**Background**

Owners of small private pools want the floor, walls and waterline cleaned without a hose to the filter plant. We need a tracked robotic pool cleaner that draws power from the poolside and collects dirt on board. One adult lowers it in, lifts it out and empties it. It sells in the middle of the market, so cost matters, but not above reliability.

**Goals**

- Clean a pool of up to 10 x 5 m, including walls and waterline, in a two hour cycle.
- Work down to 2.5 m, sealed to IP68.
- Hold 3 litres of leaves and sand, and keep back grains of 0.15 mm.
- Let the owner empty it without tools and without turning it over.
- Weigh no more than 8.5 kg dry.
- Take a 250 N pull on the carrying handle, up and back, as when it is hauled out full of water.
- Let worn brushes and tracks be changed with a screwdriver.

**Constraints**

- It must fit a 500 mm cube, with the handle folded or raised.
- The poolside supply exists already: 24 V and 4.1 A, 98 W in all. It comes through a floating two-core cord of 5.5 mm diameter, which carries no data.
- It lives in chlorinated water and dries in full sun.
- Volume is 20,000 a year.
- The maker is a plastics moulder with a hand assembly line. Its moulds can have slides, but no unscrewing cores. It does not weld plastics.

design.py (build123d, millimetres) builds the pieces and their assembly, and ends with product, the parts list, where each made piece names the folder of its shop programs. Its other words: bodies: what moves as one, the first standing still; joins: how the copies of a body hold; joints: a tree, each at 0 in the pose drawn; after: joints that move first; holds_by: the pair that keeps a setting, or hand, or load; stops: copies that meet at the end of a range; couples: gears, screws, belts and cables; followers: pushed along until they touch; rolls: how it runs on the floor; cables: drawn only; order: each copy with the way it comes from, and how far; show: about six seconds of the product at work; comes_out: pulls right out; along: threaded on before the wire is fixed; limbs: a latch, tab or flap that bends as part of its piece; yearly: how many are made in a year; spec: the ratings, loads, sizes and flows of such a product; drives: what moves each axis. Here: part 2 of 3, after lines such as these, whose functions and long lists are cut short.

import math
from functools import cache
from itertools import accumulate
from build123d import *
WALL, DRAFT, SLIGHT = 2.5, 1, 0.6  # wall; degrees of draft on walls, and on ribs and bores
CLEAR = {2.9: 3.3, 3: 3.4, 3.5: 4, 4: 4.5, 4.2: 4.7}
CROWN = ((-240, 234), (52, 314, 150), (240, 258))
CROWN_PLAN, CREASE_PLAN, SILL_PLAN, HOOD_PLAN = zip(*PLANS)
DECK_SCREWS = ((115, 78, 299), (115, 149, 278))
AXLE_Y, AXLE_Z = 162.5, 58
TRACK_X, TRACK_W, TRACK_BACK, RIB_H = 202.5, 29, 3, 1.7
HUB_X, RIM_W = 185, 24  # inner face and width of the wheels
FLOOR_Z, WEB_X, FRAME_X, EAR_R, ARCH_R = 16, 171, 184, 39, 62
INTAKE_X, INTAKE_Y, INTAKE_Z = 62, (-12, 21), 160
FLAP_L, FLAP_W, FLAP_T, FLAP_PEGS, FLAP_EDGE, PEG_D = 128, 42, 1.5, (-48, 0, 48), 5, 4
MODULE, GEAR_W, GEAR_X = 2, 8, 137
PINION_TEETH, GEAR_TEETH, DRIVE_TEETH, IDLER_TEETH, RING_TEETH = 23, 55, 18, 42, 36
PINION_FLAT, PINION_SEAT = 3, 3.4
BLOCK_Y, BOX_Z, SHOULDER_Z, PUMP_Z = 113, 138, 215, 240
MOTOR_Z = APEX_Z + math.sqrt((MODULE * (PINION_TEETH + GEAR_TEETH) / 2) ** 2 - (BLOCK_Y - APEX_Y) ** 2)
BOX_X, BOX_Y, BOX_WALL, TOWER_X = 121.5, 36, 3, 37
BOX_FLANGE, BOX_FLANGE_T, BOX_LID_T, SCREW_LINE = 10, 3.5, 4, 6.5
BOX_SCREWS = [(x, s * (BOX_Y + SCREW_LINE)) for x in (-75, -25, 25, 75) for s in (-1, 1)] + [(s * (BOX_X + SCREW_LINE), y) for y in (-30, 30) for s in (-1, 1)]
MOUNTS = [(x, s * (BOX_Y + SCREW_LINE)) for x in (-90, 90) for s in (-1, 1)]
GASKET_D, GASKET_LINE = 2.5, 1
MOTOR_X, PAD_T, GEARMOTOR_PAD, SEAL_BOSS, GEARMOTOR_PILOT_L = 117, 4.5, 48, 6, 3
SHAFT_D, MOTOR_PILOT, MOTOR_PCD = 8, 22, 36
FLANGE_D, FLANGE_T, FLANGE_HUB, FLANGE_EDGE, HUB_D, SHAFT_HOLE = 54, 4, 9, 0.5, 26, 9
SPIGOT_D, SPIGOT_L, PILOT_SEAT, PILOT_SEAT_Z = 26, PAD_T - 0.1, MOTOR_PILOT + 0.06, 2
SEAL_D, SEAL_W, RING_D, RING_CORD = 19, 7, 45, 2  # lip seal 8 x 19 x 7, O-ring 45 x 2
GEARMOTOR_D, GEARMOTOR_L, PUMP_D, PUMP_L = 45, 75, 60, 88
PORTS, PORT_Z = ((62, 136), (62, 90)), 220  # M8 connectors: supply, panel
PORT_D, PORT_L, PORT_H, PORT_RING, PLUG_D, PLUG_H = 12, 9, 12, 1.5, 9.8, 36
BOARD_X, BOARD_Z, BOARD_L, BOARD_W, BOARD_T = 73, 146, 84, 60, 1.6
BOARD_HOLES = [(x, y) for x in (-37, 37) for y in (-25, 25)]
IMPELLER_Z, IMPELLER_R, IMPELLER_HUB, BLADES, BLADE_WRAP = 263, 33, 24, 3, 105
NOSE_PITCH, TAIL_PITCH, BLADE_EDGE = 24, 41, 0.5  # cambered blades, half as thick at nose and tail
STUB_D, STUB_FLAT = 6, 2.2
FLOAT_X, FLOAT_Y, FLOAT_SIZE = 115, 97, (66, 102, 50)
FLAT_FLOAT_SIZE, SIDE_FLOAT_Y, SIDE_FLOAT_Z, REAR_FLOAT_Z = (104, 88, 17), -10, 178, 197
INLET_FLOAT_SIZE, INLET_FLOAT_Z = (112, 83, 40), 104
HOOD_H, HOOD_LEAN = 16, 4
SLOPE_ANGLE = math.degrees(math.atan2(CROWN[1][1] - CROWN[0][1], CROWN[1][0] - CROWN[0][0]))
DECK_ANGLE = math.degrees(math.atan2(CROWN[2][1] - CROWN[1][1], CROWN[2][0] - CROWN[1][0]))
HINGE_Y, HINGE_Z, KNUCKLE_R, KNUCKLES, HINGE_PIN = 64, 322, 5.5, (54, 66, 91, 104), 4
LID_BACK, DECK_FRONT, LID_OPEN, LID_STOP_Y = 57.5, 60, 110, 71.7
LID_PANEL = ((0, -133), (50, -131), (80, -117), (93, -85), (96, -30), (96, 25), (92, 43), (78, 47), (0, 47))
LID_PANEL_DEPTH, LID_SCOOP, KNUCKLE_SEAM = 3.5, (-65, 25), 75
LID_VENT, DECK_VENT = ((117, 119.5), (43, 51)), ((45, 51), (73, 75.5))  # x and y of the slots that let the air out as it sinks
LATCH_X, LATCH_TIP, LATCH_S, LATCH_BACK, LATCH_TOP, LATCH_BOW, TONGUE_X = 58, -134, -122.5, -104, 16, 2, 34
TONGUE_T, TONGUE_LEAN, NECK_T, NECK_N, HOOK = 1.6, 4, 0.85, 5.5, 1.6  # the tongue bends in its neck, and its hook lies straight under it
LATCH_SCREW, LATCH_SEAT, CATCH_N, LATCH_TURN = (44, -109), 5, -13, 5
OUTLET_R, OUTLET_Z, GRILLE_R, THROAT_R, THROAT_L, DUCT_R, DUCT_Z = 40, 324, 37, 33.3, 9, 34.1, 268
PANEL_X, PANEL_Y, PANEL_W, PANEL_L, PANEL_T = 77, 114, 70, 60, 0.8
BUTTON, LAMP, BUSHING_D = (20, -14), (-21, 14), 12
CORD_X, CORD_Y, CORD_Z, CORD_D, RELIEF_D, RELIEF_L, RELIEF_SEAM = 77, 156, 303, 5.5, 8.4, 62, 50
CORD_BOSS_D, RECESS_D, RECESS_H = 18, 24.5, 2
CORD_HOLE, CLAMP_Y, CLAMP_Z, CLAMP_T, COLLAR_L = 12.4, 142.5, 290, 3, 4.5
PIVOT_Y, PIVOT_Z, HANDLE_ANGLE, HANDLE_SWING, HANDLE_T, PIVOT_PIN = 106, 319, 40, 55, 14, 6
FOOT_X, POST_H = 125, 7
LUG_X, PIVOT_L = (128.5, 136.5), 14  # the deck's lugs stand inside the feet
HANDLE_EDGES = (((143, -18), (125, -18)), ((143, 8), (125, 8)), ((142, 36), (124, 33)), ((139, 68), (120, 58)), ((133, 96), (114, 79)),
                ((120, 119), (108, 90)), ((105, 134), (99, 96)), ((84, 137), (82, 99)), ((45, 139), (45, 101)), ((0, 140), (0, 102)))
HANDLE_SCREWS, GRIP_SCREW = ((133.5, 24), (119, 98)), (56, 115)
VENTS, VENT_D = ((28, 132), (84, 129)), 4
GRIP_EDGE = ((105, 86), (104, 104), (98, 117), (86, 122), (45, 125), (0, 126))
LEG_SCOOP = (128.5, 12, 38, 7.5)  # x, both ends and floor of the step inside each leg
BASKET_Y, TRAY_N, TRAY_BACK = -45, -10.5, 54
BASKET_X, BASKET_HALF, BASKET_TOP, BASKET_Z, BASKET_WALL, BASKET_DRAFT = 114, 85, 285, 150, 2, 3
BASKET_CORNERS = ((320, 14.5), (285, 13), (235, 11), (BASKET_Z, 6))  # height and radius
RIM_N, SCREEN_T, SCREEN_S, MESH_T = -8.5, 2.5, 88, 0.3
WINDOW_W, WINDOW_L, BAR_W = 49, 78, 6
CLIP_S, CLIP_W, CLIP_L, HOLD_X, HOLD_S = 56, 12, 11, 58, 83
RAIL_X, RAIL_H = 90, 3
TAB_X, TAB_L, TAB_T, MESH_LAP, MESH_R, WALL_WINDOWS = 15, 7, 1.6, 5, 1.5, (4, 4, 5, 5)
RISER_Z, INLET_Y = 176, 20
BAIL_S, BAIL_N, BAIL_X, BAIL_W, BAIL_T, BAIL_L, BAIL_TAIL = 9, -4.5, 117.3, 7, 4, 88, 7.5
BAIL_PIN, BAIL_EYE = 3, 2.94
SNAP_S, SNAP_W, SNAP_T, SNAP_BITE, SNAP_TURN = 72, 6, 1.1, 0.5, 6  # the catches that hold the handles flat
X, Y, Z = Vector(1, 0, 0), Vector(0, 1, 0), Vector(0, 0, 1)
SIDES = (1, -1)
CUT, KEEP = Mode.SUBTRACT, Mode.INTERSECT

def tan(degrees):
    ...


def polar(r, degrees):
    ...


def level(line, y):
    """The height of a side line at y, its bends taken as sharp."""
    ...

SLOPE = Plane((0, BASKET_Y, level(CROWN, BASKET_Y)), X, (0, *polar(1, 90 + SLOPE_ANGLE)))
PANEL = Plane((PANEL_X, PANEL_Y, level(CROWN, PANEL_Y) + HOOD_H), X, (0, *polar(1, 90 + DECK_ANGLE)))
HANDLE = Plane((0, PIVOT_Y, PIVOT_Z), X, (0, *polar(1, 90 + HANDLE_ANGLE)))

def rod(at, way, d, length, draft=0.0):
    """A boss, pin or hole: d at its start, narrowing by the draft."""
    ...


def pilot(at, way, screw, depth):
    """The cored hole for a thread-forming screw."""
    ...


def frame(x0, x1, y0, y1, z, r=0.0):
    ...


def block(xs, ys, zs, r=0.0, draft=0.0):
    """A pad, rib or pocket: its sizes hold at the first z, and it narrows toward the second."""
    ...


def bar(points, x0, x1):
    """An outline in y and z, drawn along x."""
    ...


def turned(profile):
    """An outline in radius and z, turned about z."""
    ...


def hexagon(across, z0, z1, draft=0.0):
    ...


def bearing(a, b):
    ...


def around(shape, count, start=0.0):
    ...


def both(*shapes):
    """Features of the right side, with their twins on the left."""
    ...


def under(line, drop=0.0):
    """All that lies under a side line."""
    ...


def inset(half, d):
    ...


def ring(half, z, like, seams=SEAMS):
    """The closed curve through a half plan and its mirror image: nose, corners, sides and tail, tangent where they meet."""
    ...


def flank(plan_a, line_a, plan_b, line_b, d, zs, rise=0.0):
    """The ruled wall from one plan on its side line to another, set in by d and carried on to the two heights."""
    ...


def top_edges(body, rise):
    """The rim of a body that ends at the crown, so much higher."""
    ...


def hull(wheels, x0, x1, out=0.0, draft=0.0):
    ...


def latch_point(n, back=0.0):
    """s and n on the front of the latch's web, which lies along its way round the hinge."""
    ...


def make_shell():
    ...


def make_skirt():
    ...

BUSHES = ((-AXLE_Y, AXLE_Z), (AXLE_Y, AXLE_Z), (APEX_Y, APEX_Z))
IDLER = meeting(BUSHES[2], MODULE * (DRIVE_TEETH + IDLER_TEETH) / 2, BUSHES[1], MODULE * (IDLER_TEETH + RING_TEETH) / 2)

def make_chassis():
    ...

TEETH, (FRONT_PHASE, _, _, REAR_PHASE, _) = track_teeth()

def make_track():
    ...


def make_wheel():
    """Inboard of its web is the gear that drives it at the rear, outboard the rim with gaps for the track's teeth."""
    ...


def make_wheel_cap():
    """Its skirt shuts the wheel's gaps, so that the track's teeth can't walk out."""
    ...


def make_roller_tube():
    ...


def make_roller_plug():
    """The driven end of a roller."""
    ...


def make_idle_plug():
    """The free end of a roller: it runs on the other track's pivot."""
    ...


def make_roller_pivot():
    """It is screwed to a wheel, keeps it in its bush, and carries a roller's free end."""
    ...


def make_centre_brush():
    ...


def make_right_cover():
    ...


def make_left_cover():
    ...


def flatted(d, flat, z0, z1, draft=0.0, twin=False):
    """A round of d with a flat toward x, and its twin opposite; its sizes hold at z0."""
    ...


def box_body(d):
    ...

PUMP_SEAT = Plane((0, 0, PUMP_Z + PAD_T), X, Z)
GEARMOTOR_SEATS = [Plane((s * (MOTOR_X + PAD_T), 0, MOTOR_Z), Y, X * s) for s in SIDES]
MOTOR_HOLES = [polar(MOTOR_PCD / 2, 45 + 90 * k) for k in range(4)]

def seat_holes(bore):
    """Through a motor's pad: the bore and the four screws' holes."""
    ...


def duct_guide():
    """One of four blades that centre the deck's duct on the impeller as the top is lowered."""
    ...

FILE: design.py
@cache
def make_motor_box(port_hole=PORT_D):
    ring_r, deep = RING_D / 2 + RING_CORD / 2, 0.75 * RING_CORD
    with BuildPart() as p:
        add(box_body(0))
        add(block((-BOX_X - BOX_FLANGE, BOX_X + BOX_FLANGE), (-BOX_Y - BOX_FLANGE, BOX_Y + BOX_FLANGE), (BOX_Z, BOX_Z + BOX_FLANGE_T), 8, DRAFT))
        add([rod((x, y, BOX_Z + 1), Z, 6.4, 10.5, DRAFT) for x, y in BOX_SCREWS])
        add([block((x - 0.9, x + 0.9), (y * 0.8, y * 0.96), (BOX_Z + 1, BOX_Z + 10), draft=SLIGHT) if abs(y) > BOX_Y
             else block((x * 0.935, x * 0.987), (y - 0.9, y + 0.9), (BOX_Z + 1, BOX_Z + 10), draft=SLIGHT) for x, y in BOX_SCREWS])
        add(PUMP_SEAT * rod((0, 0, 0), -Z, FLANGE_D + 1, 2, -DRAFT))
        add([seat * pad for seat in GEARMOTOR_SEATS for pad in (rod((0, 0, 0), -Z, GEARMOTOR_PAD, 2, -DRAFT), rod((0, 0, 0), Z, SEAL_D + 6.5, SEAL_BOSS, DRAFT))])
        add(around(duct_guide(), 4, 45))
        add([rod((x, y - BLOCK_Y, PORT_Z), -Z, 18.6, PORT_Z - SHOULDER_Z + 1, -DRAFT) for x, y in PORTS])
        add(box_body(BOX_WALL), mode=CUT)
        add(both(*(block((MOTOR_X, MOTOR_X + 2), (s * MOTOR_HOLES[0][0] - 2.8, s * MOTOR_HOLES[0][0] + 2.8), (SHOULDER_Z - 2, MOTOR_Z - 18)) for s in SIDES)))  # lands for the gearmotors
        cradle = block((MOTOR_X - 25, MOTOR_X - 23), (-18, 18), (SHOULDER_Z - 2, MOTOR_Z + 15), draft=SLIGHT) - rod((0, 0, MOTOR_Z), X, GEARMOTOR_D + 0.3, MOTOR_X)
        add(both(cradle))  # a gearmotor lies in it while it is screwed on, the box upside down
        add([PUMP_SEAT * hole for hole in (*seat_holes(SPIGOT_D + 0.3), turned(((ring_r - 1.35, 0.5), (ring_r + 1.35, 0.5), (ring_r + 1.3, -deep), (ring_r - 1.3, -deep))))], mode=CUT)
        add([seat * hole for seat in GEARMOTOR_SEATS for hole in (*seat_holes(SEAL_D), rod((0, 0, SEAL_BOSS), -Z, SEAL_D + 1, 0.6, 45))], mode=CUT)  # one bore takes the seal and the motor's pilot
        add([pilot((x, y, BOX_Z), Z, 2.9, 10) for x, y in BOX_SCREWS], mode=CUT)
        add([rod((x, y, BOX_Z), Z, CLEAR[3.5], BOX_FLANGE_T) for x, y in MOUNTS], mode=CUT)
        add([rod((x, y - BLOCK_Y, PORT_Z), -Z, port_hole, 10) for x, y in PORTS], mode=CUT)  # M12 x 1
    return p.part


def gasket_line(out, z):
    x, y = BOX_X + GASKET_LINE + out, BOX_Y + GASKET_LINE + out
    return frame(-x, x, -y, y, z, 10 + GASKET_LINE + out)


@cache
def make_box_lid():
    low, x, y = BOX_Z - BOX_LID_T, BOX_X - BOX_WALL - 0.3, BOX_Y - BOX_WALL - 0.3
    with BuildPart() as p:
        add(block((-BOX_X - BOX_FLANGE, BOX_X + BOX_FLANGE), (-BOX_Y - BOX_FLANGE, BOX_Y + BOX_FLANGE), (BOX_Z, low), 8, DRAFT))
        add(block((-x, x), (-y, y), (BOX_Z, BOX_Z + 3), 7, 3))
        add(block((-x + 2.2, x - 2.2), (-y + 2.2, y - 2.2), (BOX_Z + 3, low + BOX_WALL), 5, DRAFT), mode=CUT)
        add([block((at - 0.9, at + 0.9), (-y + 1, y - 1), (low + 2, BOX_Z + 3), draft=SLIGHT) for at in (-90, -28, 0, 28, 76)])
        extrude(Face(gasket_line(1.7, BOX_Z), [gasket_line(-1.7, BOX_Z)]), 0.75 * GASKET_D, dir=-Z, mode=CUT)
        add([rod((BOARD_X + u, v, BOARD_Z), -Z, 6, BOARD_Z - low - 1, -DRAFT) for u, v in BOARD_HOLES])
        add([pilot((BOARD_X + u, v, BOARD_Z), -Z, 2.9, 9) for u, v in BOARD_HOLES], mode=CUT)
        add([rod((u, v, low), Z, CLEAR[d], BOX_LID_T) for d, holes in ((2.9, BOX_SCREWS), (3.5, MOUNTS)) for u, v in holes], mode=CUT)
    return p.part


@cache
def make_gasket():
    path = gasket_line(0, 0)
    with BuildPart() as p:
        with BuildSketch(Plane(path @ 0, z_dir=path % 0)):
            Circle(GASKET_D / 2)
        sweep(path=path)
    return p.part


@cache
def make_seal_flange():
    rim = lambda d, z: [e for e in p.edges().filter_by(GeomType.CIRCLE) if abs(e.radius - d / 2) + abs(e.arc_center.Z - z) < 0.01]
    with BuildPart() as p:
        add([rod((0, 0, 0), Z, FLANGE_D, FLANGE_T), rod((0, 0, 0), Z, HUB_D, FLANGE_HUB), rod((0, 0, 0), -Z, SPIGOT_D, SPIGOT_L)])
        with Locations((0, 0, FLANGE_HUB)):
            CounterBoreHole(SHAFT_HOLE / 2, SEAL_D / 2, SEAL_W)
        add(rod((0, 0, -PILOT_SEAT_Z), -Z, PILOT_SEAT, SPIGOT_L), mode=CUT)
        chamfer(rim(FLANGE_D, FLANGE_T) + rim(HUB_D, FLANGE_HUB) + rim(SEAL_D, FLANGE_HUB) + rim(SPIGOT_D, -SPIGOT_L), FLANGE_EDGE)
        chamfer(rim(PILOT_SEAT, -SPIGOT_L), 0.3)
        with Locations([(x, y, FLANGE_T) for x, y in MOTOR_HOLES]):
            Hole(CLEAR[4] / 2)
    return p.part


def make_lip_seal():
    with BuildPart() as p:
        add(turned(((SHAFT_D / 2 - 0.2, 0), (SEAL_D / 2 + 0.1, 0), (SEAL_D / 2 + 0.1, SEAL_W), (8, SEAL_W), (8, 2), (6, 2), (5.6, 6), (SHAFT_D / 2 - 0.2, 5.4), (4.6, 2.5))))
    return p.part


def make_ring(bore, cord):
    with BuildPart() as p:
        Torus((bore + cord) / 2, cord / 2)
    return p.part


def make_washer(bore, d, t):
    with BuildPart() as p:
        add(turned(((bore / 2, 0), (d / 2, 0), (d / 2, t), (bore / 2, t))))
    return p.part


def motor_case(d, length, gearbox, pilot_d, pilot_l):
    """A motor's can behind its face at z = 0, with pilot and tapped holes; its two leads are among the cables."""
    with BuildPart() as p:
        add(turned(((4.05, pilot_l), (pilot_d / 2 - 0.4, pilot_l), (pilot_d / 2, pilot_l - 0.4), (pilot_d / 2, 0), (d / 2, 0), (d / 2, -gearbox), (d / 2 - 1, -gearbox), (d / 2 - 1, -length + 14), (d / 2 - 0.3, -length + 14),
                    (d / 2 - 0.3, -length + 4), (d / 2 - 3, -length + 2), (9, -length + 2), (9, -length), (0, -length), (0, -length + 6), (4.05, -length + 6))))
        add([rod((x, y, 0), -Z, 4, 9) for x, y in MOTOR_HOLES], mode=CUT)
    return p.part


def make_gearmotor():
    return motor_case(GEARMOTOR_D, GEARMOTOR_L, 30, SEAL_D - 0.08, GEARMOTOR_PILOT_L)


def make_pump_motor():
    return motor_case(PUMP_D, PUMP_L, 12, MOTOR_PILOT, 2)


DRIVE_END = GEAR_X - MOTOR_X + GEAR_W - 3
PUMP_END = IMPELLER_Z + IMPELLER_HUB - 3 - PUMP_Z


def make_gearmotor_shaft():
    shoulder = GEAR_X - MOTOR_X - PINION_SEAT - 0.5
    with BuildPart() as p:
        add(rod((0, 0, -28), Z, SHAFT_D, 28 + shoulder))
        add(flatted(SHAFT_D, PINION_FLAT, shoulder, DRIVE_END, twin=True))
        add(rod((0, 0, DRIVE_END), -Z, 4, 11), mode=CUT)
    return p.part


def make_pump_shaft():
    shoulder = IMPELLER_Z - PUMP_Z - 0.5
    with BuildPart() as p:
        add(rod((0, 0, -PUMP_L + 7), Z, SHAFT_D, PUMP_L - 7 + shoulder))
        add(flatted(STUB_D, STUB_FLAT, shoulder, PUMP_END))
        add(rod((0, 0, PUMP_END), -Z, 3, 9), mode=CUT)
    return p.part


def blade(r0, r1, below, above, extra=0.0, lean=0.0, edge=1.0):
    """A piece of a left-handed blade: below and above are its depths at root and tip, edge their share at nose and tail; it widens downward by the lean."""
    sections = []
    for k in range(7):
        a = (k / 6 - 0.5) * (BLADE_WRAP + extra)
        pitch = (NOSE_PITCH + TAIL_PITCH + (NOSE_PITCH - TAIL_PITCH) * a / BLADE_WRAP) / 2  # mean, from the blade's middle
        z = IMPELLER_HUB / 2 + 2 - pitch * a / 360
        share = 1 - (1 - edge) * (k / 3 - 1) ** 2
        low, high = [z - share * d for d in below], [z + share * d for d in above]
        out = below[1] * tan(lean)
        aside = Vector(polar(out * (k / 3 - 1), a + 90))
        sections.append(Wire.make_polygon([Vector(*polar(r0, a), low[0]) + aside, Vector(*polar(r1 + out, a), low[1]) + aside, (*polar(r1, a), high[1]), (*polar(r0, a), high[0])]))
    return Solid.make_loft(sections)


@cache
def make_impeller():
    with BuildPart() as roots:
        add(rod((0, 0, IMPELLER_HUB), -Z, 14.4, IMPELLER_HUB, SLIGHT))
        add(around(blade(5, 9, (23, 23), (0, 0), 1.5, 3), BLADES), mode=KEEP)
    with BuildPart() as p:
        add(rod((0, 0, 0), Z, 13.6, IMPELLER_HUB, SLIGHT))
        add(around(blade(5.5, IMPELLER_R, (1.7, 0.9), (1.7, 0.9), edge=BLADE_EDGE), BLADES))
        add(roots.part)
        add(flatted(STUB_D + 0.02, STUB_FLAT + 0.01, IMPELLER_HUB - 3, 0, -SLIGHT), mode=CUT)
        add(rod((0, 0, 0), Z, CLEAR[3], IMPELLER_HUB), mode=CUT)
    return p.part


@cache
def make_board():
    with BuildPart() as p:
        with BuildSketch():
            Rectangle(BOARD_L, BOARD_W)
            with Locations(BOARD_HOLES):
                Circle(1.6, mode=CUT)
        extrude(amount=BOARD_T)
    return p.part


def make_port():
    """An M8 panel connector; its O-ring lies in a groove under the hexagon."""
    r, deep = PORT_D / 2, 0.75 * PORT_RING
    with BuildPart() as p:
        add(turned(((0, -PORT_L), (r, -PORT_L), (r, 0), (4, 0), (4, PORT_H), (2.8, PORT_H), (2.8, 5), (0, 5))))
        add(hexagon(17, 0, 4))
        add(turned(((r, 0), (r + 2, 0), (r + 2, deep), (r, deep))), mode=CUT)
    return p.part


def make_plug():
    r = PLUG_D / 2
    with BuildPart() as p:
        add(turned(((0, 5), (2.7, 5), (2.7, PORT_H), (4, PORT_H), (4, 5.5), (r, 5.5), (r, 16), (r - 0.4, 16), (r - 0.4, 28), (3.4, PLUG_H), (0, PLUG_H))))
    return p.part


def make_desiccant():
    with BuildPart() as p:
        add(block((-22, 22), (-20, 20), (0, 8), 5, 10))
    return p.part


def foam_brick(x, y, h):
    with BuildPart() as p:
        add(block((-x / 2, x / 2), (-y / 2, y / 2), (0, h), 8, 2))
        fillet(p.edges().group_by(Axis.Z)[-1], 4)
    return p.part


@cache
def make_float():
    return foam_brick(*FLOAT_SIZE)


@cache
def make_flat_float():
    return foam_brick(*FLAT_FLOAT_SIZE)


@cache
def make_inlet_float():
    return foam_brick(*INLET_FLOAT_SIZE)


# Lid and deck


@cache
def hood(d):
    """The skin that lid and deck share."""
    with BuildPart() as p:
        add(flank(HOOD_PLAN, CROWN, inset(HOOD_PLAN, HOOD_LEAN), CROWN, d * 1.03, (245, 330), rise=HOOD_H))
        add(under(CROWN, d * 1.04 - HOOD_H), mode=KEEP)
        if not d:
            fillet(top_edges(p.part, HOOD_H), 4)
    return p.part


def on_slope(s, n):
    return tuple(SLOPE.from_local_coords((0, s, n)))[1:]


@cache
def lid_body(d):
    seat_y, seat_z = on_slope(LATCH_BACK + 0.5, LATCH_SEAT)
    with BuildPart() as panel:
        add(Solid.make_loft([ring(inset(LID_PANEL, out - d), z, LID_PANEL, (1, 4, 5, 7)) for out, z in ((2, 250), (0, 340))], True))
        add(under(CROWN, LID_PANEL_DEPTH + d * 1.04 - HOOD_H), mode=CUT)
    with BuildPart() as notch:
        add(block((-LATCH_X - 0.3 - d, LATCH_X + 0.3 + d), (-200, seat_y - 0.1 + d), (245, 300), draft=-DRAFT))
        add(SLOPE * block((-99, 99), (-200, 0), (LATCH_SEAT - d, -40)), mode=CUT)
    with BuildPart() as scoop:
        add(block((137 - d, 160), (LID_SCOOP[0] - d, LID_SCOOP[1] + d), (280, 330), 4 + d, -3))
        add(under(CROWN, d - 5), mode=CUT)
    with BuildPart() as p:
        add(hood(d))
        add(block((-200, 200), (-220, LID_BACK - d + (1.3 if d else -1.3)), (245, 335), draft=DRAFT if d else -DRAFT), mode=KEEP)
        add(panel.part, mode=CUT)
        add(notch.part, mode=CUT)
        add(both(scoop.part), mode=CUT)
    return p.part


def lid_stop():
    """Top rear corner of the rib that lands on the deck when the lid is open."""
    y, (bend_y, bend_z, r), half = LID_STOP_Y, CROWN[1], (SLOPE_ANGLE - DECK_ANGLE) / 2
    r += HOOD_H
    dy, dz = polar(r / math.cos(math.radians(half)), 270 + SLOPE_ANGLE - half)
    z = bend_z + HOOD_H + dz + math.sqrt(r ** 2 - (y - bend_y - dy) ** 2)
    u, v = polar(math.hypot(y - HINGE_Y, z - HINGE_Z), math.degrees(math.atan2(z - HINGE_Z, y - HINGE_Y)) + LID_OPEN)
    return HINGE_Y + u, HINGE_Z + v


def lid_vents():
    return both(block(*LID_VENT, (318, 335), 1, -DRAFT))


def latch_mouth():
    y = on_slope(*latch_point(LATCH_SEAT, 4.2))[0]
    return block((-LATCH_X - 0.2, LATCH_X + 0.2), (-200, y), (240, 275), draft=-SLIGHT)


@cache
def make_lid():
    first, tube, inner, outer = KNUCKLES
    stop_y, stop_z = lid_stop()
    with BuildPart() as ribs:  # they hold the top screen's bars down against the flow
        for k in (-1, 0, 1):
            y, z = on_slope(k * HOLD_S, RIM_N + SCREEN_T + 0.4)
            add(block((-HOLD_X, HOLD_X), (y - 0.6, y + 0.6), (z, z + 25), draft=-SLIGHT))
        y, z = on_slope(LATCH_BACK + 1, LATCH_SEAT + 1)
        add(both(block((27.4, 28.6), (y, y + 12), (z + 1, z + 25), draft=-SLIGHT)))  # gussets behind the latch
        add(lid_body(WALL / 2), mode=KEEP)
    with BuildPart() as p:
        add(lid_body(0))
        add(lid_body(WALL), mode=CUT)
        add(under(CROWN), mode=CUT)
        add(ribs.part)
        add(latch_mouth(), mode=CUT)
        add(lid_vents(), mode=CUT)
        add(both(rod(SLOPE.from_local_coords((*LATCH_SCREW, LATCH_SEAT - WALL / 2)) + Z * 3, -Z, 4, 6)), mode=CUT)
        add(rod((-tube, HINGE_Y, HINGE_Z), X, 2 * KNUCKLE_R, 2 * tube))
        add(both(Plane((inner + 0.4, HINGE_Y, HINGE_Z), Y, X) * turned(((0, 0), (KNUCKLE_R, 0), (KNUCKLE_R, 9), (4.6, 11.4), (3.2, outer - inner - 0.4), (0, outer - inner - 0.4)))))
        web = ((LID_BACK - 1.5, HINGE_Z - 2), (HINGE_Y - 3, HINGE_Z - 2), (HINGE_Y - 3, HINGE_Z + 1.2), (LID_BACK - 1.5, HINGE_Z + 1.2))
        add([bar(web, -tube, tube), *both(bar(web, inner + 0.4, outer - 3))])
        add(block((-first + WALL, first - WALL), (HINGE_Y - 3, HINGE_Y + 3), (HINGE_Z - KNUCKLE_R, HINGE_Z + 2.2), draft=2), mode=CUT)
        add(bar(((stop_y, stop_z), (stop_y - 2.2, stop_z), (stop_y - 2.6, HINGE_Z + 1), (stop_y + 0.3, HINGE_Z + 3)), 3 - first, first - 3))  # stop
        add(both(rod((first - WALL - 1, HINGE_Y, HINGE_Z), X, HINGE_PIN + 0.25, outer - first + 5)), mode=CUT)  # the pins drive on into the slot, to change the lid
    return p.part

@cache
def make_latch():
    low, tip = LATCH_TOP - WALL, CATCH_N - 6
    with BuildPart() as p:
        with BuildSketch(Plane.XY.offset(low)) as s:
            with BuildLine():
                front = ThreePointArc((-LATCH_X, LATCH_TIP + LATCH_BOW), (0, LATCH_TIP), (LATCH_X, LATCH_TIP + LATCH_BOW))
                Polyline(front @ 1, (LATCH_X, LATCH_BACK), (-LATCH_X, LATCH_BACK), front @ 0)
            make_face()
            fillet(s.vertices().group_by(Axis.Y)[0], 11)
        extrude(amount=WALL, dir=Z)
        fillet(p.edges().group_by(Axis.Z)[-1], 1)
        root = latch_point(low)[0]
        add(bar(((root, low), (root - 20, low + 20 * tan(DRAFT)), (root - 20, low)), -LATCH_X - 1, LATCH_X + 1), mode=CUT)
        add(both(bar((latch_point(1), latch_point(1, 1.2), latch_point(low + 0.5, 2.3), latch_point(low + 0.5)), TONGUE_X + 1.2, LATCH_X - 4)))
        back = ((tip, TONGUE_T), (NECK_N - 1.5, TONGUE_T), (NECK_N, NECK_T), (low - 0.8, NECK_T), (low + 0.5, NECK_T + 0.8))
        add(bar((latch_point(low + 0.5), latch_point(tip), *(latch_point(*corner) for corner in back)), -TONGUE_X, TONGUE_X))
        s, n = latch_point(CATCH_N - 0.3)
        add(bar(((s + 0.5, n), (s - HOOK, n), (s - HOOK, n - 0.6), latch_point(tip), latch_point(tip, 0.5)), -TONGUE_X + 6, TONGUE_X - 6))  # hook, square to the pull
        add(both(rod((*LATCH_SCREW, low + 0.5), -Z, 5.8, low + 0.5 - LATCH_SEAT, DRAFT)))
        add(both(pilot((*LATCH_SCREW, LATCH_SEAT), Z, 2.9, 8.5)), mode=CUT)
        add(rod((0, LATCH_BACK - 13, LATCH_TOP), -Z, 6, 0.8, 20), mode=CUT)
    return p.part


def handle_pocket(d):
    """The room that the handle's right foot swings in: it rests on the slope behind, and meets the top of the wall in front."""
    rest, up = (Vector(polar(1, a)) for a in (HANDLE_ANGLE, HANDLE_ANGLE + HANDLE_SWING))
    back = Vector(PIVOT_Y, PIVOT_Z) - Z.cross(rest) * (HANDLE_T + d)
    front = PIVOT_Y - (HANDLE_T - POST_H * up.X) / up.Y - d
    low, lean = back - rest * ((back.Y - PIVOT_Z + HANDLE_T + 0.2 + d) / rest.Y), tan(SLIGHT)
    corners = [tuple(back + rest * 60)[:2], (low.X, low.Y), (front + (PIVOT_Z + POST_H - low.Y) * lean, low.Y), (front - (350 - PIVOT_Z - POST_H) * lean, 350)]
    return bar(corners, 100, 170) & block((FOOT_X - 1.7 - d, 170), (40, 200), (360, 280), draft=DRAFT)


@cache
def cord_recess(d):
    """The trough round the cord's boss."""
    return rod((CORD_X, CORD_Y, CORD_Z + 3), -Z, RECESS_D + 2 * d, 20, 5) - under(CROWN, RECESS_H + d * 1.04 - HOOD_H)


def deck_body(d):
    first, tube, inner, outer = KNUCKLES
    stone = lambda y, z, r, foot: ((y, z, r), (y, foot, r + (z - foot) * tan(1.5)))
    with BuildPart() as posts:
        add(both(block((FOOT_X - 0.2 + d, 150), (78 + d, 100), (295, PIVOT_Z + POST_H - d), draft=DRAFT), block((FOOT_X - 0.2 + d, 150), (112, 142 - d), (280, PIVOT_Z - d), draft=DRAFT)))
        add(flank(HOOD_PLAN, CROWN, inset(HOOD_PLAN, 1), CROWN, 1.5 + d, (270, 330), rise=25), mode=KEEP)
    with BuildPart() as p:
        add(hood(d))
        add(block((-200, 200), (DECK_FRONT - 1 + d, 220), (260, 335), draft=DRAFT), mode=KEEP)
        add(block((-outer - 0.6 - d, outer + 0.6 + d), (40, HINGE_Y + KNUCKLE_R + 0.4 + d), (300, 335), draft=-DRAFT), mode=CUT)
        add(both(hull(stone(HINGE_Y, HINGE_Z, KNUCKLE_R - 0.2 - d, 300), tube, inner + 1) & block((tube + 0.05 + d, inner + 0.35 - d), (40, 90), (295, 330), draft=SLIGHT),
                 block((tube + 0.05 + d + 0.5, inner - 0.15 - d), (HINGE_Y, HINGE_Y + 12), (295, HINGE_Z - d), draft=SLIGHT)))
        add(block((-200, 200), (40, HINGE_Y + 3 + d), (HINGE_Z - 2.4 - d, 335), draft=-3) - block((-outer, outer), (30, 90), (300, 340)), mode=CUT)  # way for the hinge pins
        add(posts.part)
        add(rod((0, BLOCK_Y, OUTLET_Z - d), -Z, 2 * (OUTLET_R - d), 40, -2))
        add(bar(((72.5 + d, 312), (73 + d, OUTLET_Z - 2.5 - d / 2), (77 + d / 2, OUTLET_Z - d), (BLOCK_Y, OUTLET_Z - d), (BLOCK_Y, 300)), -50, 50) & block((-OUTLET_R - 1.4 + d, OUTLET_R + 1.4 - d), (60, BLOCK_Y + 1.4), (284, OUTLET_Z), draft=2))
        add(cord_recess(d), mode=CUT)
        add(rod((CORD_X, CORD_Y, CORD_Z - d), -Z, CORD_BOSS_D - 2 * d, 22, -2))
        add(both(handle_pocket(d)), mode=CUT)
    return p.part


def lug_hollows(out=0.0):
    return both(block((LUG_X[0] + 2.3 - out, LUG_X[1] - 2.3 + out), (PIVOT_Y - 4.7 - out, PIVOT_Y + 4.7 + out), (PIVOT_Z - 18, PIVOT_Z - 5.5 + out), 1, DRAFT))


def cord_hole():
    return rod((CORD_X, CORD_Y, CLAMP_Z), Z, CORD_HOLE, CORD_Z - CLAMP_Z, -SLIGHT)


def deck_vents():
    return both(block(*DECK_VENT, (319, 330), 1, -DRAFT))


def knuckle_seams():
    ring = rod((KNUCKLE_SEAM - 1, HINGE_Y, HINGE_Z), X, 2 * KNUCKLE_R + 2, 2) - rod((KNUCKLE_SEAM - 1, HINGE_Y, HINGE_Z), X, 2 * KNUCKLE_R - 1.4, 2)
    return both(ring & block((KNUCKLE_SEAM - 0.5, KNUCKLE_SEAM + 0.5), (50, 80), (HINGE_Z + 0.5, HINGE_Z + 8), draft=-DRAFT))


def panel_holes():
    return [rod(PANEL.from_local_coords((u, v, -WALL / 2)) + Z * 5, -Z, BUSHING_D + 1.5, 10) for u, v in (BUTTON, LAMP)]


@cache
def make_deck():
    with BuildPart() as bosses:
        add(both(*(rod((x, y, z + WALL), Z, 7, 25, -SLIGHT) for x, y, z in DECK_SCREWS)))
        add(turned(((THROAT_R, OUTLET_Z - 1), (OUTLET_R - 1, OUTLET_Z - 1), (OUTLET_R - 1, OUTLET_Z - WALL), (DUCT_R + WALL + 0.2, OUTLET_Z - WALL - 1), (DUCT_R + 2.1, DUCT_Z), (THROAT_R, DUCT_Z))).moved(Pos(0, BLOCK_Y, 0)))
        add([rod((CORD_X, CORD_Y, CLAMP_Z), Z, CORD_HOLE + 4.6, 20, -SLIGHT), rod((CORD_X, CLAMP_Y, CLAMP_Z), Z, 6.2, 20, -SLIGHT)])  # seat and boss for the cord's fork
        add(block((CORD_X - 0.9, CORD_X + 0.9), (CLAMP_Y, CORD_Y), (CLAMP_Z, CLAMP_Z + 20), draft=-SLIGHT))
        add(both(block(KNUCKLES[1:3], (HINGE_Y - 4, HINGE_Y + 4), (HINGE_Z - 4.5, HINGE_Z + 6), draft=-SLIGHT)))  # the knuckles are solid round their pins
        add(deck_body(WALL / 2), mode=KEEP)
    with BuildPart() as p:
        add(deck_body(0))
        add(deck_body(WALL), mode=CUT)
        add(under(CROWN), mode=CUT)
        add(bosses.part)
        for x0, x1 in (LUG_X, (-LUG_X[1], -LUG_X[0])):
            with BuildPart():
                add(hull(((PIVOT_Y, PIVOT_Z, 7), (PIVOT_Y, PIVOT_Z - 16, 7.5)), x0, x1))
                add(block((x0, x1), (80, 130), (PIVOT_Z - HANDLE_T - 1, 330), draft=SLIGHT), mode=KEEP)
                add(handle_pocket(WALL / 2) if x0 > 0 else handle_pocket(WALL / 2).mirror(Plane.YZ), mode=KEEP)
        add(both(rod((LUG_X[0] - 1, PIVOT_Y, PIVOT_Z), X, PIVOT_PIN - 0.05, 10), rod((KNUCKLES[1] - 1, HINGE_Y, HINGE_Z), X, HINGE_PIN - 0.05, 28)), mode=CUT)
        add(turned(((0, OUTLET_Z + 1), (THROAT_R, OUTLET_Z + 1), (THROAT_R + 0.11, OUTLET_Z - THROAT_L), (DUCT_R, OUTLET_Z - THROAT_L - 0.6), (DUCT_R + 0.5, DUCT_Z + 2), (DUCT_R + 1.55, DUCT_Z - 1), (0, DUCT_Z - 1))).moved(Pos(0, BLOCK_Y, 0)), mode=CUT)
        add(PANEL * block((-PANEL_W / 2 - 0.2, PANEL_W / 2 + 0.2), (-PANEL_L / 2 - 0.2, PANEL_L / 2 + 0.2), (-0.5, 1), 8.2, -20), mode=CUT)
        add(panel_holes() + lug_hollows(), mode=CUT)
        tail = HOOD_PLAN[-1][1]
        add(bar(((tail - 1, level(CROWN, tail - 1)), (tail + 0.2, level(CROWN, tail + 0.2)), (tail + 0.15, level(CROWN, tail) + 2.2), (tail - 1, level(CROWN, tail) + 2.2)), -3.5, 3.5))  # pad for the gate
        add(cord_hole(), mode=CUT)
        add(deck_vents(), mode=CUT)
        add(knuckle_seams(), mode=CUT)
        add(pilot((CORD_X, CLAMP_Y, CLAMP_Z), Z, 2.9, 9), mode=CUT)
        add(both(*(pilot((x, y, z + WALL), Z, 3.5, 16.5) for x, y, z in DECK_SCREWS)), mode=CUT)
    return p.part


@cache
def make_grille():
    r, barb = THROAT_R - 0.15, 0.05 - THROAT_L
    leg = ((r - 2.2, 0.5), (r - 0.1, 0.5), (r - 0.1, barb), (r + 0.6, barb - 0.6), (r + 0.6, barb - 1.1), (r - 0.4, barb - 3.6), (r - 1.25, barb - 3.6))
    with BuildPart() as p:
        add(turned(((r - 2, 3), (GRILLE_R - 1, 3), (GRILLE_R, 2), (GRILLE_R, 0), (r, 0), (r - 0.1, -2.5), (r - 1.9, -2.5))))
        add(turned(((25.8, 3), (27.2, 3), (27.2, 0), (25.8, 0))))
        add(turned(((0, 5), (9.3, 5), (10, 4.3), (10.2, 2), (17, 2), (18, 3.5), (20, 3.5), (20.2, 0), (8.4, 0), (8.2, 3), (0, 3))))
        add(around(block((19, r - 1), (-0.7, 0.7), (0, 3)), 8, 0))
        add(Solid.revolve(Face(Wire.make_polygon([(u, 0, z) for u, z in ((19, 0), (r - 1, 0), (r - 1, 3), (19, 3))])), 90, Axis.Z).rotate(Axis.Z, 225))  # shut toward the lid
        add(rod((-9, 11, 1), Z, 5, 9, 3))  # finger peg
        add(around(block((-4.2, 4.2), (r - 4, r + 1), (0, -3), draft=-DRAFT), 3, 60), mode=CUT)
        add(around(block((-5, 5), (r - 3.1, r - 1), (0, 3)), 3, 60))
        add(around(bar(leg, -3, 3), 3, 60))  # snap legs, whose ramps let go when it is pried
        add(grille_windows(barb), mode=CUT)
    return p.part


def grille_windows(z):
    return around(block((-3.2, 3.2), (THROAT_R - 0.25, THROAT_R + 0.9), (z, 4), draft=-3.2), 3, 60)


@cache
def make_panel():
    with BuildPart() as p:
        with BuildSketch():
            RectangleRounded(PANEL_W, PANEL_L, 8)
            with Locations(BUTTON, LAMP):
                Circle(BUSHING_D / 2 + 0.2, mode=CUT)
        extrude(amount=PANEL_T)
    return p.part


def make_button():
    with BuildPart() as p:
        add(turned(((0, -16), (BUSHING_D / 2, -16), (BUSHING_D / 2, 0), (10.5, 0), (10.5, 1), (9.7, 1.8), (0, 1.8))))
    return p.part


def make_lamp():
    with BuildPart() as p:
        add(turned(((0, -16), (BUSHING_D / 2, -16), (BUSHING_D / 2, 0), (7.2, 0), (7.2, 0.8), (6.6, 1.5), (5.6, 1.5), (5.2, 0.7), (2.5, 0.7), (2, 1.4), (0, 1.6))))
    return p.part


@cache
def make_cord_relief():
    """Moulded on the cord. It stands on the deck, and a fork under the deck holds it by the collar."""
    r, neck, low = RELIEF_D / 2, CORD_HOLE / 2 - 0.2, CLAMP_Z - CORD_Z
    groove, end = low - CLAMP_T - 0.1, low - CLAMP_T - 0.1 - COLLAR_L
    with BuildPart() as p:
        with BuildSketch(Plane.XZ) as s:
            Polygon((CORD_D / 2, end), (neck - 1, end), (neck, end + 1), (neck, groove), (r, groove), (r, -4), (neck, -3), (neck, 0), (neck + 1, 0), (neck + 1, 1.2), (r + 0.1, 2.5),
                    (r, RELIEF_SEAM - 0.5), (r - 0.4, RELIEF_SEAM), (r, RELIEF_SEAM + 0.5), (r, RELIEF_L - 2.5), (CORD_D / 2 + 0.5, RELIEF_L - 0.6), (CORD_D / 2, RELIEF_L - 0.6), align=None)
        revolve(axis=Axis.Z)
    return p.part


@cache
def make_cord_fork():
    reach = CORD_Y - CLAMP_Y
    with BuildPart() as p:
        with BuildSketch() as s:
            Polygon((-4.5, -reach - 4.5), (4.5, -reach - 4.5), (8.5, -6), (8.5, 3), (-8.5, 3), (-8.5, -6), align=None)
            fillet(s.vertices(), 2)
            with Locations((0, 5)):
                SlotCenterToCenter(10, RELIEF_D + 0.3, rotation=90, mode=CUT)
            with Locations((0, -reach)):
                Circle(CLEAR[2.9] / 2, mode=CUT)
        extrude(amount=CLAMP_T)
    return p.part


CORD_END = CLAMP_Z - CLAMP_T - COLLAR_L - 2 - CORD_Z


def make_cord():  # the length inside the relief; above it the cord runs on for 3 m to its plug at the swivel
    with BuildPart() as p:
        add(rod((0, 0, CORD_END), Z, CORD_D, RELIEF_L + 1 - CORD_END))
        fillet(p.edges().sort_by(Axis.Z)[-1], 1.5)
    return p.part


# Handle, in its own plane


@cache
def handle_body(d, side):
    """One half of the handle's bar, set in by d; a hollow reaches 1 past the seam."""
    whole = lambda half: [*half, *[(-u, v) for u, v in half[-2::-1]]]
    outer, inner = (Edge.make_spline(whole(half), parameters=list(range(2 * len(half) - 1))) for half in zip(*HANDLE_EDGES))
    sections = []
    for k in range(37):
        a, b = (Vector(edge.geom_adaptor().Value(k / 2).Coord()) for edge in (outer, inner))
        middle, across, w, h, base = (a + b) / 2, (a - b).normalized(), (a - b).length / 2 - d * 1.1, HANDLE_T - d, -side * bool(d)
        points = [middle + across * (w * u) + Z * (side * h * t if t else base) for u, t in ((1, 0), (0.95, 0.5), (0.66, 0.88), (0, 1), (-0.66, 0.88), (-0.95, 0.5), (-1, 0))]
        ways = [(Z * (side * s) - across * 0.04).normalized() * (0.55 * h) for s in SIDES]
        sections.append(Wire([Edge.make_spline(points, ways, parameters=list(range(7)), scale=False), Edge.make_line(points[-1], points[0])]))
    with BuildPart() as p:
        add(Solid.make_loft(sections))
        r = HANDLE_T - 0.4 - d
        add(bar(((-r, -2 * side), (-r, 0), (-r + 0.2, 4.5 * side), (-0.72 * r, 0.68 * r * side), (-0.3 * r, 0.94 * r * side), (8, (r + 1.4) * side), (8, 20 * side), (-30, 20 * side), (-30, -2 * side)), -160, 160), mode=CUT)
        if side > 0:
            x, v0, v1, n = LEG_SCOOP
            add(both(block((112, x + d * 0.8), (v0 - d * 0.8, v1 + d * 0.8), (n - d, 20), 3 + d * 0.8, -3)), mode=CUT)
    return p.part


def grip_window(out):
    with BuildSketch() as s:
        with BuildLine():
            half = [(u + out * (v < 120), v + out * (v > 110)) for u, v in GRIP_EDGE]
            top = Spline([*half, *[(-u, v) for u, v in half[-2::-1]]])
            Line(top @ 0, top @ 1)
        make_face()
    return Solid.extrude(s.sketch.face().moved(Pos(0, 0, -2)), (0, 0, 20))


def lug_slots(side):
    """The room that the deck's lugs take in the feet as the handle swings."""
    far = ((-20, 10.2),) if side > 0 else ((2.2, 9), (1.6, 18), (-20, 18))
    slot = bar([(v, side * n) for v, n in ((-20, -1), (8.4, -1), (8, 4), (4, 8), *far)], 120, 145)
    return both(slot & block((LUG_X[0] - 0.4, LUG_X[1] + 0.4), (-30, 30), (-side, 19 * side), draft=SLIGHT))


@cache
def handle_half(side):
    """Wall, bosses and pivot bearing of the front (1) or back (-1) half."""
    screws = [(s * u, v) for u, v in (*HANDLE_SCREWS, GRIP_SCREW) for s in SIDES]
    way = Z * side
    with BuildPart() as inside:
        add([rod((u, v, 0), way, 5.8 if side > 0 else 9.2, 16, -SLIGHT) for u, v in screws])
        add(both(block((LUG_X[1] + 0.5, LUG_X[1] + 2.5), (-16, 16), (0, 16 * side), draft=-SLIGHT)))
        add(handle_body(WALL / 2, side), mode=KEEP)
    with BuildPart() as p:
        add(handle_body(0, side))
        add(handle_body(WALL, side), mode=CUT)
        add(inside.part)
        add(lug_slots(side), mode=CUT)
        add(both(rod((FOOT_X - 1, 0, 0), X, PIVOT_PIN + 0.3, PIVOT_L + 1.3)), mode=CUT)
        if side > 0:
            add([pilot((u, v, 0), way, 2.9, 9) for u, v in screws], mode=CUT)
        else:
            add([s for u, v in screws for s in (rod((u, v, 0), way, CLEAR[2.9], WALL), rod((u, v, -WALL), way, 6, 15, -SLIGHT))], mode=CUT)
    return p.part


def handle_vents():
    return both(*(rod((u, v, 0), Z, VENT_D - 0.2, 16, -SLIGHT) for u, v in VENTS))


@cache
def make_handle_front():
    with BuildPart() as p:
        add(handle_half(1))
        add(grip_window(0.3), mode=CUT)
        add(handle_vents(), mode=CUT)
    return p.part


@cache
def make_handle_back():
    return handle_half(-1)


@cache
def make_grip():  # its fine stipple is left to the mould's texture
    with BuildPart() as p:
        add(handle_half(1))
        add(grip_window(0), mode=KEEP)
    return p.part


# Basket


def riser(d):
    return block((-FLAP_L / 2 - 1 - d, FLAP_L / 2 + 1 + d), (INLET_Y + FLAP_EDGE - FLAP_W + 2 - d, INLET_Y + FLAP_EDGE - 1 + d), (RISER_Z - BASKET_WALL + d, BASKET_Z - 5), 4 + d, -DRAFT)


@cache
def basket_body(d, top=RIM_N):
    sections = []
    for z, r in BASKET_CORNERS:
        z, r = max(z, BASKET_Z + d), r - d
        grow = (z - BASKET_TOP) * tan(BASKET_DRAFT) - d
        sections.append(frame(-BASKET_X - grow, BASKET_X + grow, BASKET_Y - BASKET_HALF - grow + 1, BASKET_Y + BASKET_HALF + grow, z, r))
    with BuildPart() as p:
        add(Solid.make_loft(sections, True))
        add(SLOPE * block((-200, 200), (-200, 200), (top, top + 200)), mode=CUT)
        if d >= 0:
            add(riser(d), mode=CUT)
    return p.part


def basket_walls(d):
    """The planes of the right, left, front and rear walls, set in by d: x runs along a wall, z points out of it."""
    walls = []
    for out, reach in ((X, BASKET_X), (-X, BASKET_X), (-Y, BASKET_HALF - 1), (Y, BASKET_HALF)):
        walls.append(Plane(Vector(0, BASKET_Y, BASKET_TOP) + out * (reach - d), Z.cross(out), out - Z * tan(BASKET_DRAFT)))
    return walls


def wall_field(k, out=0.0):
    """Corners of the meshed field in wall k."""
    low = BASKET_Z + (10, 10, 10, 32)[k] - BASKET_TOP - out
    half = (60, 60, 88, 88)[k] + out
    rise = (SLOPE_ANGLE, -SLOPE_ANGLE, 0, 0)[k]
    top = (-29, -29, -47, -4)[k] + out
    return [(-half, low), (half, low), (half, top + half * tan(rise)), (-half, top - half * tan(rise))]


def wall_bars(k):
    """Where the bars between wall k's windows stand along it."""
    span = 2 * wall_field(k)[1][0] + BAR_W
    return [span * (j / WALL_WINDOWS[k] - 0.5) for j in range(1, WALL_WINDOWS[k])]


def wall_windows(k):
    with BuildSketch() as s:
        Polygon(*wall_field(k), align=None)
        with Locations([(u, 0) for u in wall_bars(k)]):
            Rectangle(BAR_W, 400, mode=CUT)
        fillet(s.vertices(), 3)
    wall = basket_walls(0)[k]
    way = Vector(wall.z_dir.X, wall.z_dir.Y).normalized()
    return [Solid.extrude((wall * f).moved(Pos(way * 1)), way * -(BASKET_WALL + 2)) for f in s.sketch.faces()]


def wall_ribs(k):
    """A rib outside each bar, against the pressure on a clogged mesh; it ends plumb under the rim, so the basket still lifts out."""
    wall, (_, (half, low), (_, right), (_, left)) = basket_walls(0)[k], wall_field(k)
    upright = Plane(wall.origin, wall.x_dir, wall.x_dir.cross(Z))
    ribs = []
    for u in wall_bars(k):
        top = (left + right) / 2 + (right - left) * u / (2 * half)
        ribs.append(upright * block((u - 1.1, u + 1.1), (low - 1, top + 1), ((low - 10) * tan(BASKET_DRAFT), (top + (22, 22, 13, 22)[k]) * tan(BASKET_DRAFT)), draft=1.5))
    return ribs


def mesh_seats():
    """Where the right, left, front and rear meshes lie: flush with the inside, and moulded into the frame."""
    right, left, front, rear = basket_walls(BASKET_WALL)
    return [wall.location for wall in (right, Plane(left.origin + left.z_dir * MESH_T, Y, -left.z_dir), front, rear)]


def wall_meshes():
    return [seat * mesh for seat, mesh in zip(mesh_seats(), (make_side_mesh(), make_side_mesh(), make_front_mesh(), make_rear_mesh()))]


def bail_catches():
    """Leaves on the flange whose barbs snap over the handles' arms, with a ramp each way."""
    x, top, back = BAIL_X, BAIL_N + BAIL_T / 2, BAIL_X - 0.4 - SNAP_T
    side = ((back, RIM_N - 0.5), (x - 0.4, RIM_N - 0.5), (x - 0.4, top - 0.4), (x + SNAP_BITE, top + SNAP_BITE), (x + SNAP_BITE, top + 1), (x - 0.6, top + 3.6), (back + 0.1, top + 3.6))
    return both(*(SLOPE * Solid.extrude(Face(Wire.make_polygon([(u, s * SNAP_S - SNAP_W / 2, n) for u, n in side])), (0, SNAP_W, 0)) for s in SIDES))


def clip_windows():
    return both(*(SLOPE * block((BASKET_X - 6, BASKET_X + 3), (s * CLIP_S - CLIP_W / 2 - 0.5, s * CLIP_S + CLIP_W / 2 + 0.5), (RIM_N - CLIP_L - 0.1, RIM_N - CLIP_L - 4.3)) for s in SIDES))


def bail_holes():
    return both(*(rod((BASKET_X, *on_slope(s * BAIL_S, BAIL_N)), X, BAIL_PIN + 0.3, 6) for s in SIDES))


@cache
def make_basket():
    stop = BAIL_S - BAIL_T / 2
    with BuildPart() as flange:
        add(block((-BAIL_X + 0.3, BAIL_X - 0.3), (BASKET_Y - BASKET_HALF - 3.5, BASKET_Y + BASKET_HALF + 11), (200, 320), 15))
        add(SLOPE * block((-200, 200), (-200, 200), (TRAY_N, RIM_N)), mode=KEEP)
        add(block((-TAB_X - 3, TAB_X + 3), (BASKET_Y + BASKET_HALF + 1.5, 70), (200, 320), 3), mode=CUT)  # for a finger under the screen's tab
    with BuildPart() as p:
        add(basket_body(0))
        add(flange.part)
        add([rib for k in range(4) for rib in wall_ribs(k)])
        add(basket_body(BASKET_WALL, top=10), mode=CUT)
        add(both(SLOPE * block((BASKET_X + 0.2, BAIL_X - 0.2), (-BAIL_S - 4.5, BAIL_S + 4.5), (RIM_N - 0.5, BAIL_N + 6.5), draft=SLIGHT),
                 SLOPE * block((BAIL_X - 1, BAIL_X + 1.8), (-stop, stop), (BAIL_N + 4, BAIL_N + 6.5))))  # lugs and stops for the handles
        add(bail_catches())
        add([w for k in range(4) for w in wall_windows(k)], mode=CUT)
        add(wall_meshes(), mode=CUT)
        add(clip_windows(), mode=CUT)
        add(bail_holes(), mode=CUT)
        add(block((-FLAP_L / 2 + 6, FLAP_L / 2 - 6), (INLET_Y - 7, INLET_Y + FLAP_EDGE - FLAP_W + 6), (RISER_Z - 3, RISER_Z + 1), 3), mode=CUT)
        add([rod((x, INLET_Y + 0.5, RISER_Z - WALL), Z, 8, 1, -10) for x in FLAP_PEGS])
        add([rod((x, INLET_Y, RISER_Z), -Z, PEG_D, WALL) for x in FLAP_PEGS], mode=CUT)
    return p.part


def wall_mesh(k):
    with BuildPart() as p:
        with BuildSketch():
            Polygon(*wall_field(k, MESH_LAP), align=None)
        extrude(amount=MESH_T)
    return p.part


def make_side_mesh():
    return wall_mesh(0)


def make_front_mesh():
    return wall_mesh(2)


def make_rear_mesh():
    return wall_mesh(3)


def top_mesh_outline():
    """It laps the windows all round, and is notched at the clips."""
    x, s = 2 * WINDOW_W + 1.5 * BAR_W + MESH_LAP, WINDOW_L + BAR_W / 2 + MESH_LAP
    near, far, notch = CLIP_S - CLIP_W / 2 - 1.5, CLIP_S + CLIP_W / 2 + 1.5, x - MESH_LAP + 1.2
    side = ((x, -s), (x, -far), (notch, -far), (notch, -near), (x, -near), (x, near), (notch, near), (notch, far), (x, far), (x, s))
    return [*side, *((-u, -v) for u, v in side)]


def make_top_mesh():
    with BuildPart() as p:
        with BuildSketch() as s:
            Polygon(*top_mesh_outline(), align=None)
            fillet(s.vertices(), MESH_R)
        extrude(amount=MESH_T)
    return p.part


def clip_x(s):
    """The outer face of a clip, just inside the basket's wall."""
    return BASKET_X - BASKET_WALL - 0.4 + (on_slope(s * CLIP_S, RIM_N - CLIP_L)[1] - BASKET_TOP) * tan(BASKET_DRAFT)


def clip_notches():
    return both(*(block((clip_x(s), BASKET_X + 6), (s * CLIP_S - CLIP_W / 2 - 0.3, s * CLIP_S + CLIP_W / 2 + 0.3), (-CLIP_L - 0.8, 4), draft=-3.2) for s in SIDES))


@cache
def make_screen():
    with BuildPart() as p:
        with BuildSketch():
            RectangleRounded(2 * BASKET_X, 2 * SCREEN_S, 7)
            with GridLocations(WINDOW_W + BAR_W, WINDOW_L + BAR_W, 4, 2):
                RectangleRounded(WINDOW_W, WINDOW_L, 3, mode=CUT)
        extrude(amount=SCREEN_T)
        with BuildSketch(Plane.XY.offset(SCREEN_T)):
            Circle(2.6)
            with Locations((-91, 0), (-44, 0), (44, 0), (91, 0)):
                Rectangle(8, 2.6)
        extrude(amount=-0.8, mode=CUT)
        add(block((-RAIL_X, RAIL_X), (SCREEN_S - 2, SCREEN_S - 0.4), (SCREEN_T - 0.5, SCREEN_T + RAIL_H), draft=DRAFT))
        add(block((-TAB_X, TAB_X), (SCREEN_S - 6, SCREEN_S + TAB_L), (0, TAB_T), 4))  # tab to lift it by
        add([make_top_mesh(), *clip_notches()], mode=CUT)
        leg = ((-1.5, 0.5), (-0.05, 0.5), (0.1, 0.1 - CLIP_L), (1.1, -CLIP_L - 0.9), (1.1, -CLIP_L - 1.4), (-0.4, -CLIP_L - 4), (-1.1, -CLIP_L - 4))
        add(both(*(Solid.extrude(Face(Wire.make_polygon([(clip_x(s) + u, s * CLIP_S - CLIP_W / 2, n) for u, n in leg])), (0, CLIP_W, 0)) for s in SIDES)))  # clips, with a ramp each way
    return p.part


@cache
def make_bail():
    """A basket handle about its pivot, lying up the slope."""
    outer, low = BAIL_X + BAIL_W, RIM_N - BAIL_N
    with BuildPart() as p:
        add(block((-outer, outer), (-40, BAIL_L), (0, BAIL_T / 2), 14, 2))
        add(block((-outer, outer), (-40, BAIL_L), (0, -BAIL_T / 2), 14, 2))
        add([block((-BAIL_X, BAIL_X), (-60, BAIL_L - BAIL_W), (0, s * 3), 7, -2) for s in SIDES], mode=CUT)
        add(block((-200, 200), (-60, -BAIL_TAIL), (-3, 3)), mode=CUT)
        add(both(rod((BAIL_X + 0.1, 0, 0), X, 6.8, BAIL_W - 0.2)))
        add(both(block((TAB_X + 10, 60), (BAIL_L - 4.5, BAIL_L - 2), (-1, low), draft=DRAFT)))
        add(both(rod((BAIL_X - 1, 0, 0), X, BAIL_EYE, BAIL_W + 2)), mode=CUT)
    return p.part


# Standard parts


def make_screw(d, length, tapping=True):
    head, high = {2.9: (5.5, 2.4), 3: (5.6, 2.4), 3.5: (6.6, 2.9), 4: (8, 3.1), 4.2: (8, 3.5)}[d]
    tip, taper = (0.1 * d, 0.8 * d) if tapping else (0.38 * d, 0.12 * d)
    with BuildPart() as p:
        add(turned(((0, -length), (tip, -length), (d / 2, taper - length), (d / 2, 0), (head / 2, 0), (head / 2, 0.55 * high), (0.32 * head, high), (0, high))))
        with BuildSketch(Plane.XY.offset(high)):
            Rectangle(0.48 * head, 0.8)
            Rectangle(0.8, 0.48 * head)
        extrude(amount=-0.55 * high, mode=CUT)
    return p.part


def make_pin(d, length, start, end):  # the lips that the grooves raise, and that bite, are left off
    """A pin with three grooves between two shares of its length."""
    with BuildPart() as p:
        add(rod((0, 0, 0), Z, d, length))
        chamfer(p.edges().filter_by(GeomType.CIRCLE), d / 10)
        add(around(block((0.44 * d, d), (-0.05 * d, 0.05 * d), (start * length, end * length)), 3), mode=CUT)
    return p.part


def make_nut():
    with BuildPart() as p:
        add(hexagon(18, 0, 6))
        add(rod((0, 0, 0), Z, BUSHING_D, 6), mode=CUT)
    return p.part


# Places

BLOCK = Pos(0, BLOCK_Y, 0)


def meshed(a, teeth_a, phase, b, teeth_b):
    """The angle of a tooth of the gear at b, where the gear at a has one at phase."""
    line = bearing(a, b)
    return line + 180 - (phase - line) * teeth_a / teeth_b + 180 / teeth_b


IDLER_PHASE = meshed(BUSHES[1], RING_TEETH, REAR_PHASE, IDLER, IDLER_TEETH)
DRIVE_PHASE = meshed(IDLER, IDLER_TEETH, IDLER_PHASE, BUSHES[2], DRIVE_TEETH)
PINION_PHASE = meshed(BUSHES[2], GEAR_TEETH, DRIVE_PHASE, (BLOCK_Y, MOTOR_Z), PINION_TEETH)
ROLLERS = ((-AXLE_Y, FRONT_PHASE), (AXLE_Y, REAR_PHASE))
BOARD = Pos(BOARD_X, BLOCK_Y, BOARD_Z)
PANEL_FACE = PANEL.location * Pos(0, 0, PANEL_T - 0.5)


def axle(side, x, y, z, angle=0.0):
    """A piece whose z points outboard on that side, x from the middle, turned to an angle."""
    return Plane((side * x, y, z), (0, *polar(1, angle)), X * side).location


def flat_float_seats():
    """Inside the chassis' side walls, and behind the motor box."""
    x, y = WEB_X - WALL - (180 - SIDE_FLOAT_Z) * tan(SLIGHT), BLOCK_Y + BOX_Y - (REAR_FLOAT_Z - BOX_Z) * tan(DRAFT)
    sides = [Plane((s * x, SIDE_FLOAT_Y, SIDE_FLOAT_Z), Y, (-s, 0, tan(SLIGHT))).location * Rot(0, 0, 90) for s in SIDES]
    return [*sides, Plane((0, y, REAR_FLOAT_Z), X, (0, 1, tan(DRAFT))).location]


def inlet_float_seat():
    """On the back of the inlet duct, under the basket and before the motor box."""
    y = INTAKE_Y[1] + WALL + (INTAKE_Z - INLET_FLOAT_Z) * tan(DRAFT)
    return Plane((0, y, INLET_FLOAT_Z), X, (0, 1, tan(DRAFT))).location


def facing(at, way):
    return Plane(at, z_dir=way).location


if __name__ == "__main__":
    screw_29, screw_29_long, screw_35, screw_35_long = make_screw(2.9, 9.5), make_screw(2.9, 13), make_screw(3.5, 13), make_screw(3.5, 19)
    screw_42, screw_42_long, screw_m4 = make_screw(4.2, 16), make_screw(4.2, 19), make_screw(4, 12, False)
    lip_seal, bonded_seal, nut, side_mesh = make_lip_seal(), make_washer(4.5, 7, 1), make_nut(), make_side_mesh()
    gearmotor, gearmotor_shaft = make_gearmotor(), make_gearmotor_shaft()
    hinge_pin, pivot_pin, bail_pin = make_pin(HINGE_PIN, 50, 1 / 3, 2 / 3), make_pin(PIVOT_PIN, PIVOT_L, 1 / 3, 2 / 3), make_pin(BAIL_PIN, 10, 1 / 2, 1)
    port, plug, ports = make_port(), make_plug(), [Pos(x, y, PORT_Z) for x, y in PORTS]
    wheels = [axle(s, HUB_X, y, AXLE_Z, a) for y, a in ROLLERS for s in SIDES]
    pump, drives = BLOCK * PUMP_SEAT.location, [BLOCK * seat.location for seat in GEARMOTOR_SEATS]

    motor_screws = [*(pump * Pos(x, y, FLANGE_T) for x, y in MOTOR_HOLES), *(seat * Pos(x, y) for seat in drives for x, y in MOTOR_HOLES)]
    pinions = [axle(s, GEAR_X, BLOCK_Y, MOTOR_Z, PINION_PHASE) for s in SIDES]
    right, left, front, rear = mesh_seats()
    assembly = Compound(children=[
        Pos() * make_chassis(),  # Chassis-1
        Pos() * make_skirt(),  # Skirt-1
        Pos() * make_shell(),  # Shell-1
        Pos() * make_deck(),  # Deck-1
        Pos() * make_lid(),  # Lid-1
        SLOPE.location * make_latch(),  # Latch-1
        HANDLE.location * make_handle_front(),  # Handle front-1
        HANDLE.location * make_handle_back(),  # Handle back-1
        HANDLE.location * make_grip(),  # Grip-1
        Pos(0, BLOCK_Y, OUTLET_Z) * make_grille(),  # Outlet grille-1
        PANEL.location * Pos(0, 0, -0.5) * make_panel(),  # Panel-1
        PANEL_FACE * Pos(BUTTON) * make_button(),  # Power button-1
        PANEL_FACE * Pos(LAMP) * make_lamp(),  # Status lamp-1
        *[PANEL.location * Pos(u, v, -1.04 * WALL * math.cos(math.radians(DECK_ANGLE)) - 5.97) * nut for u, v in (BUTTON, LAMP)],  # Panel nut
        Pos(CORD_X, CORD_Y, CORD_Z) * make_cord_relief(),  # Cord relief-1
        Pos(CORD_X, CORD_Y, CORD_Z) * make_cord(),  # Cord-1
        Pos(CORD_X, CORD_Y, CLAMP_Z - CLAMP_T) * make_cord_fork(),  # Cord fork-1
        *[Pos(s * TRACK_X, 0, 0) * make_track() for s in SIDES],  # Track
        Pos() * make_right_cover(),  # Right track cover-1
        Pos() * make_left_cover(),  # Left track cover-1
        *[place * make_wheel() for place in wheels],  # Wheel
        *[place * make_wheel_cap() for place in wheels],  # Wheel cap
        *[wheels[k] * make_roller_plug() for k in (0, 3)],  # Roller plug
        *[wheels[k] * make_idle_plug() for k in (1, 2)],  # Idle plug
        *[wheels[k] * make_roller_pivot() for k in (1, 2)],  # Roller pivot
        *[axle(1, 0, y, AXLE_Z) * make_roller_tube() for y, a in ROLLERS],  # Roller tube
        axle(1, 0, -AXLE_Y, AXLE_Z, 270) * make_centre_brush(),  # Centre brush-1
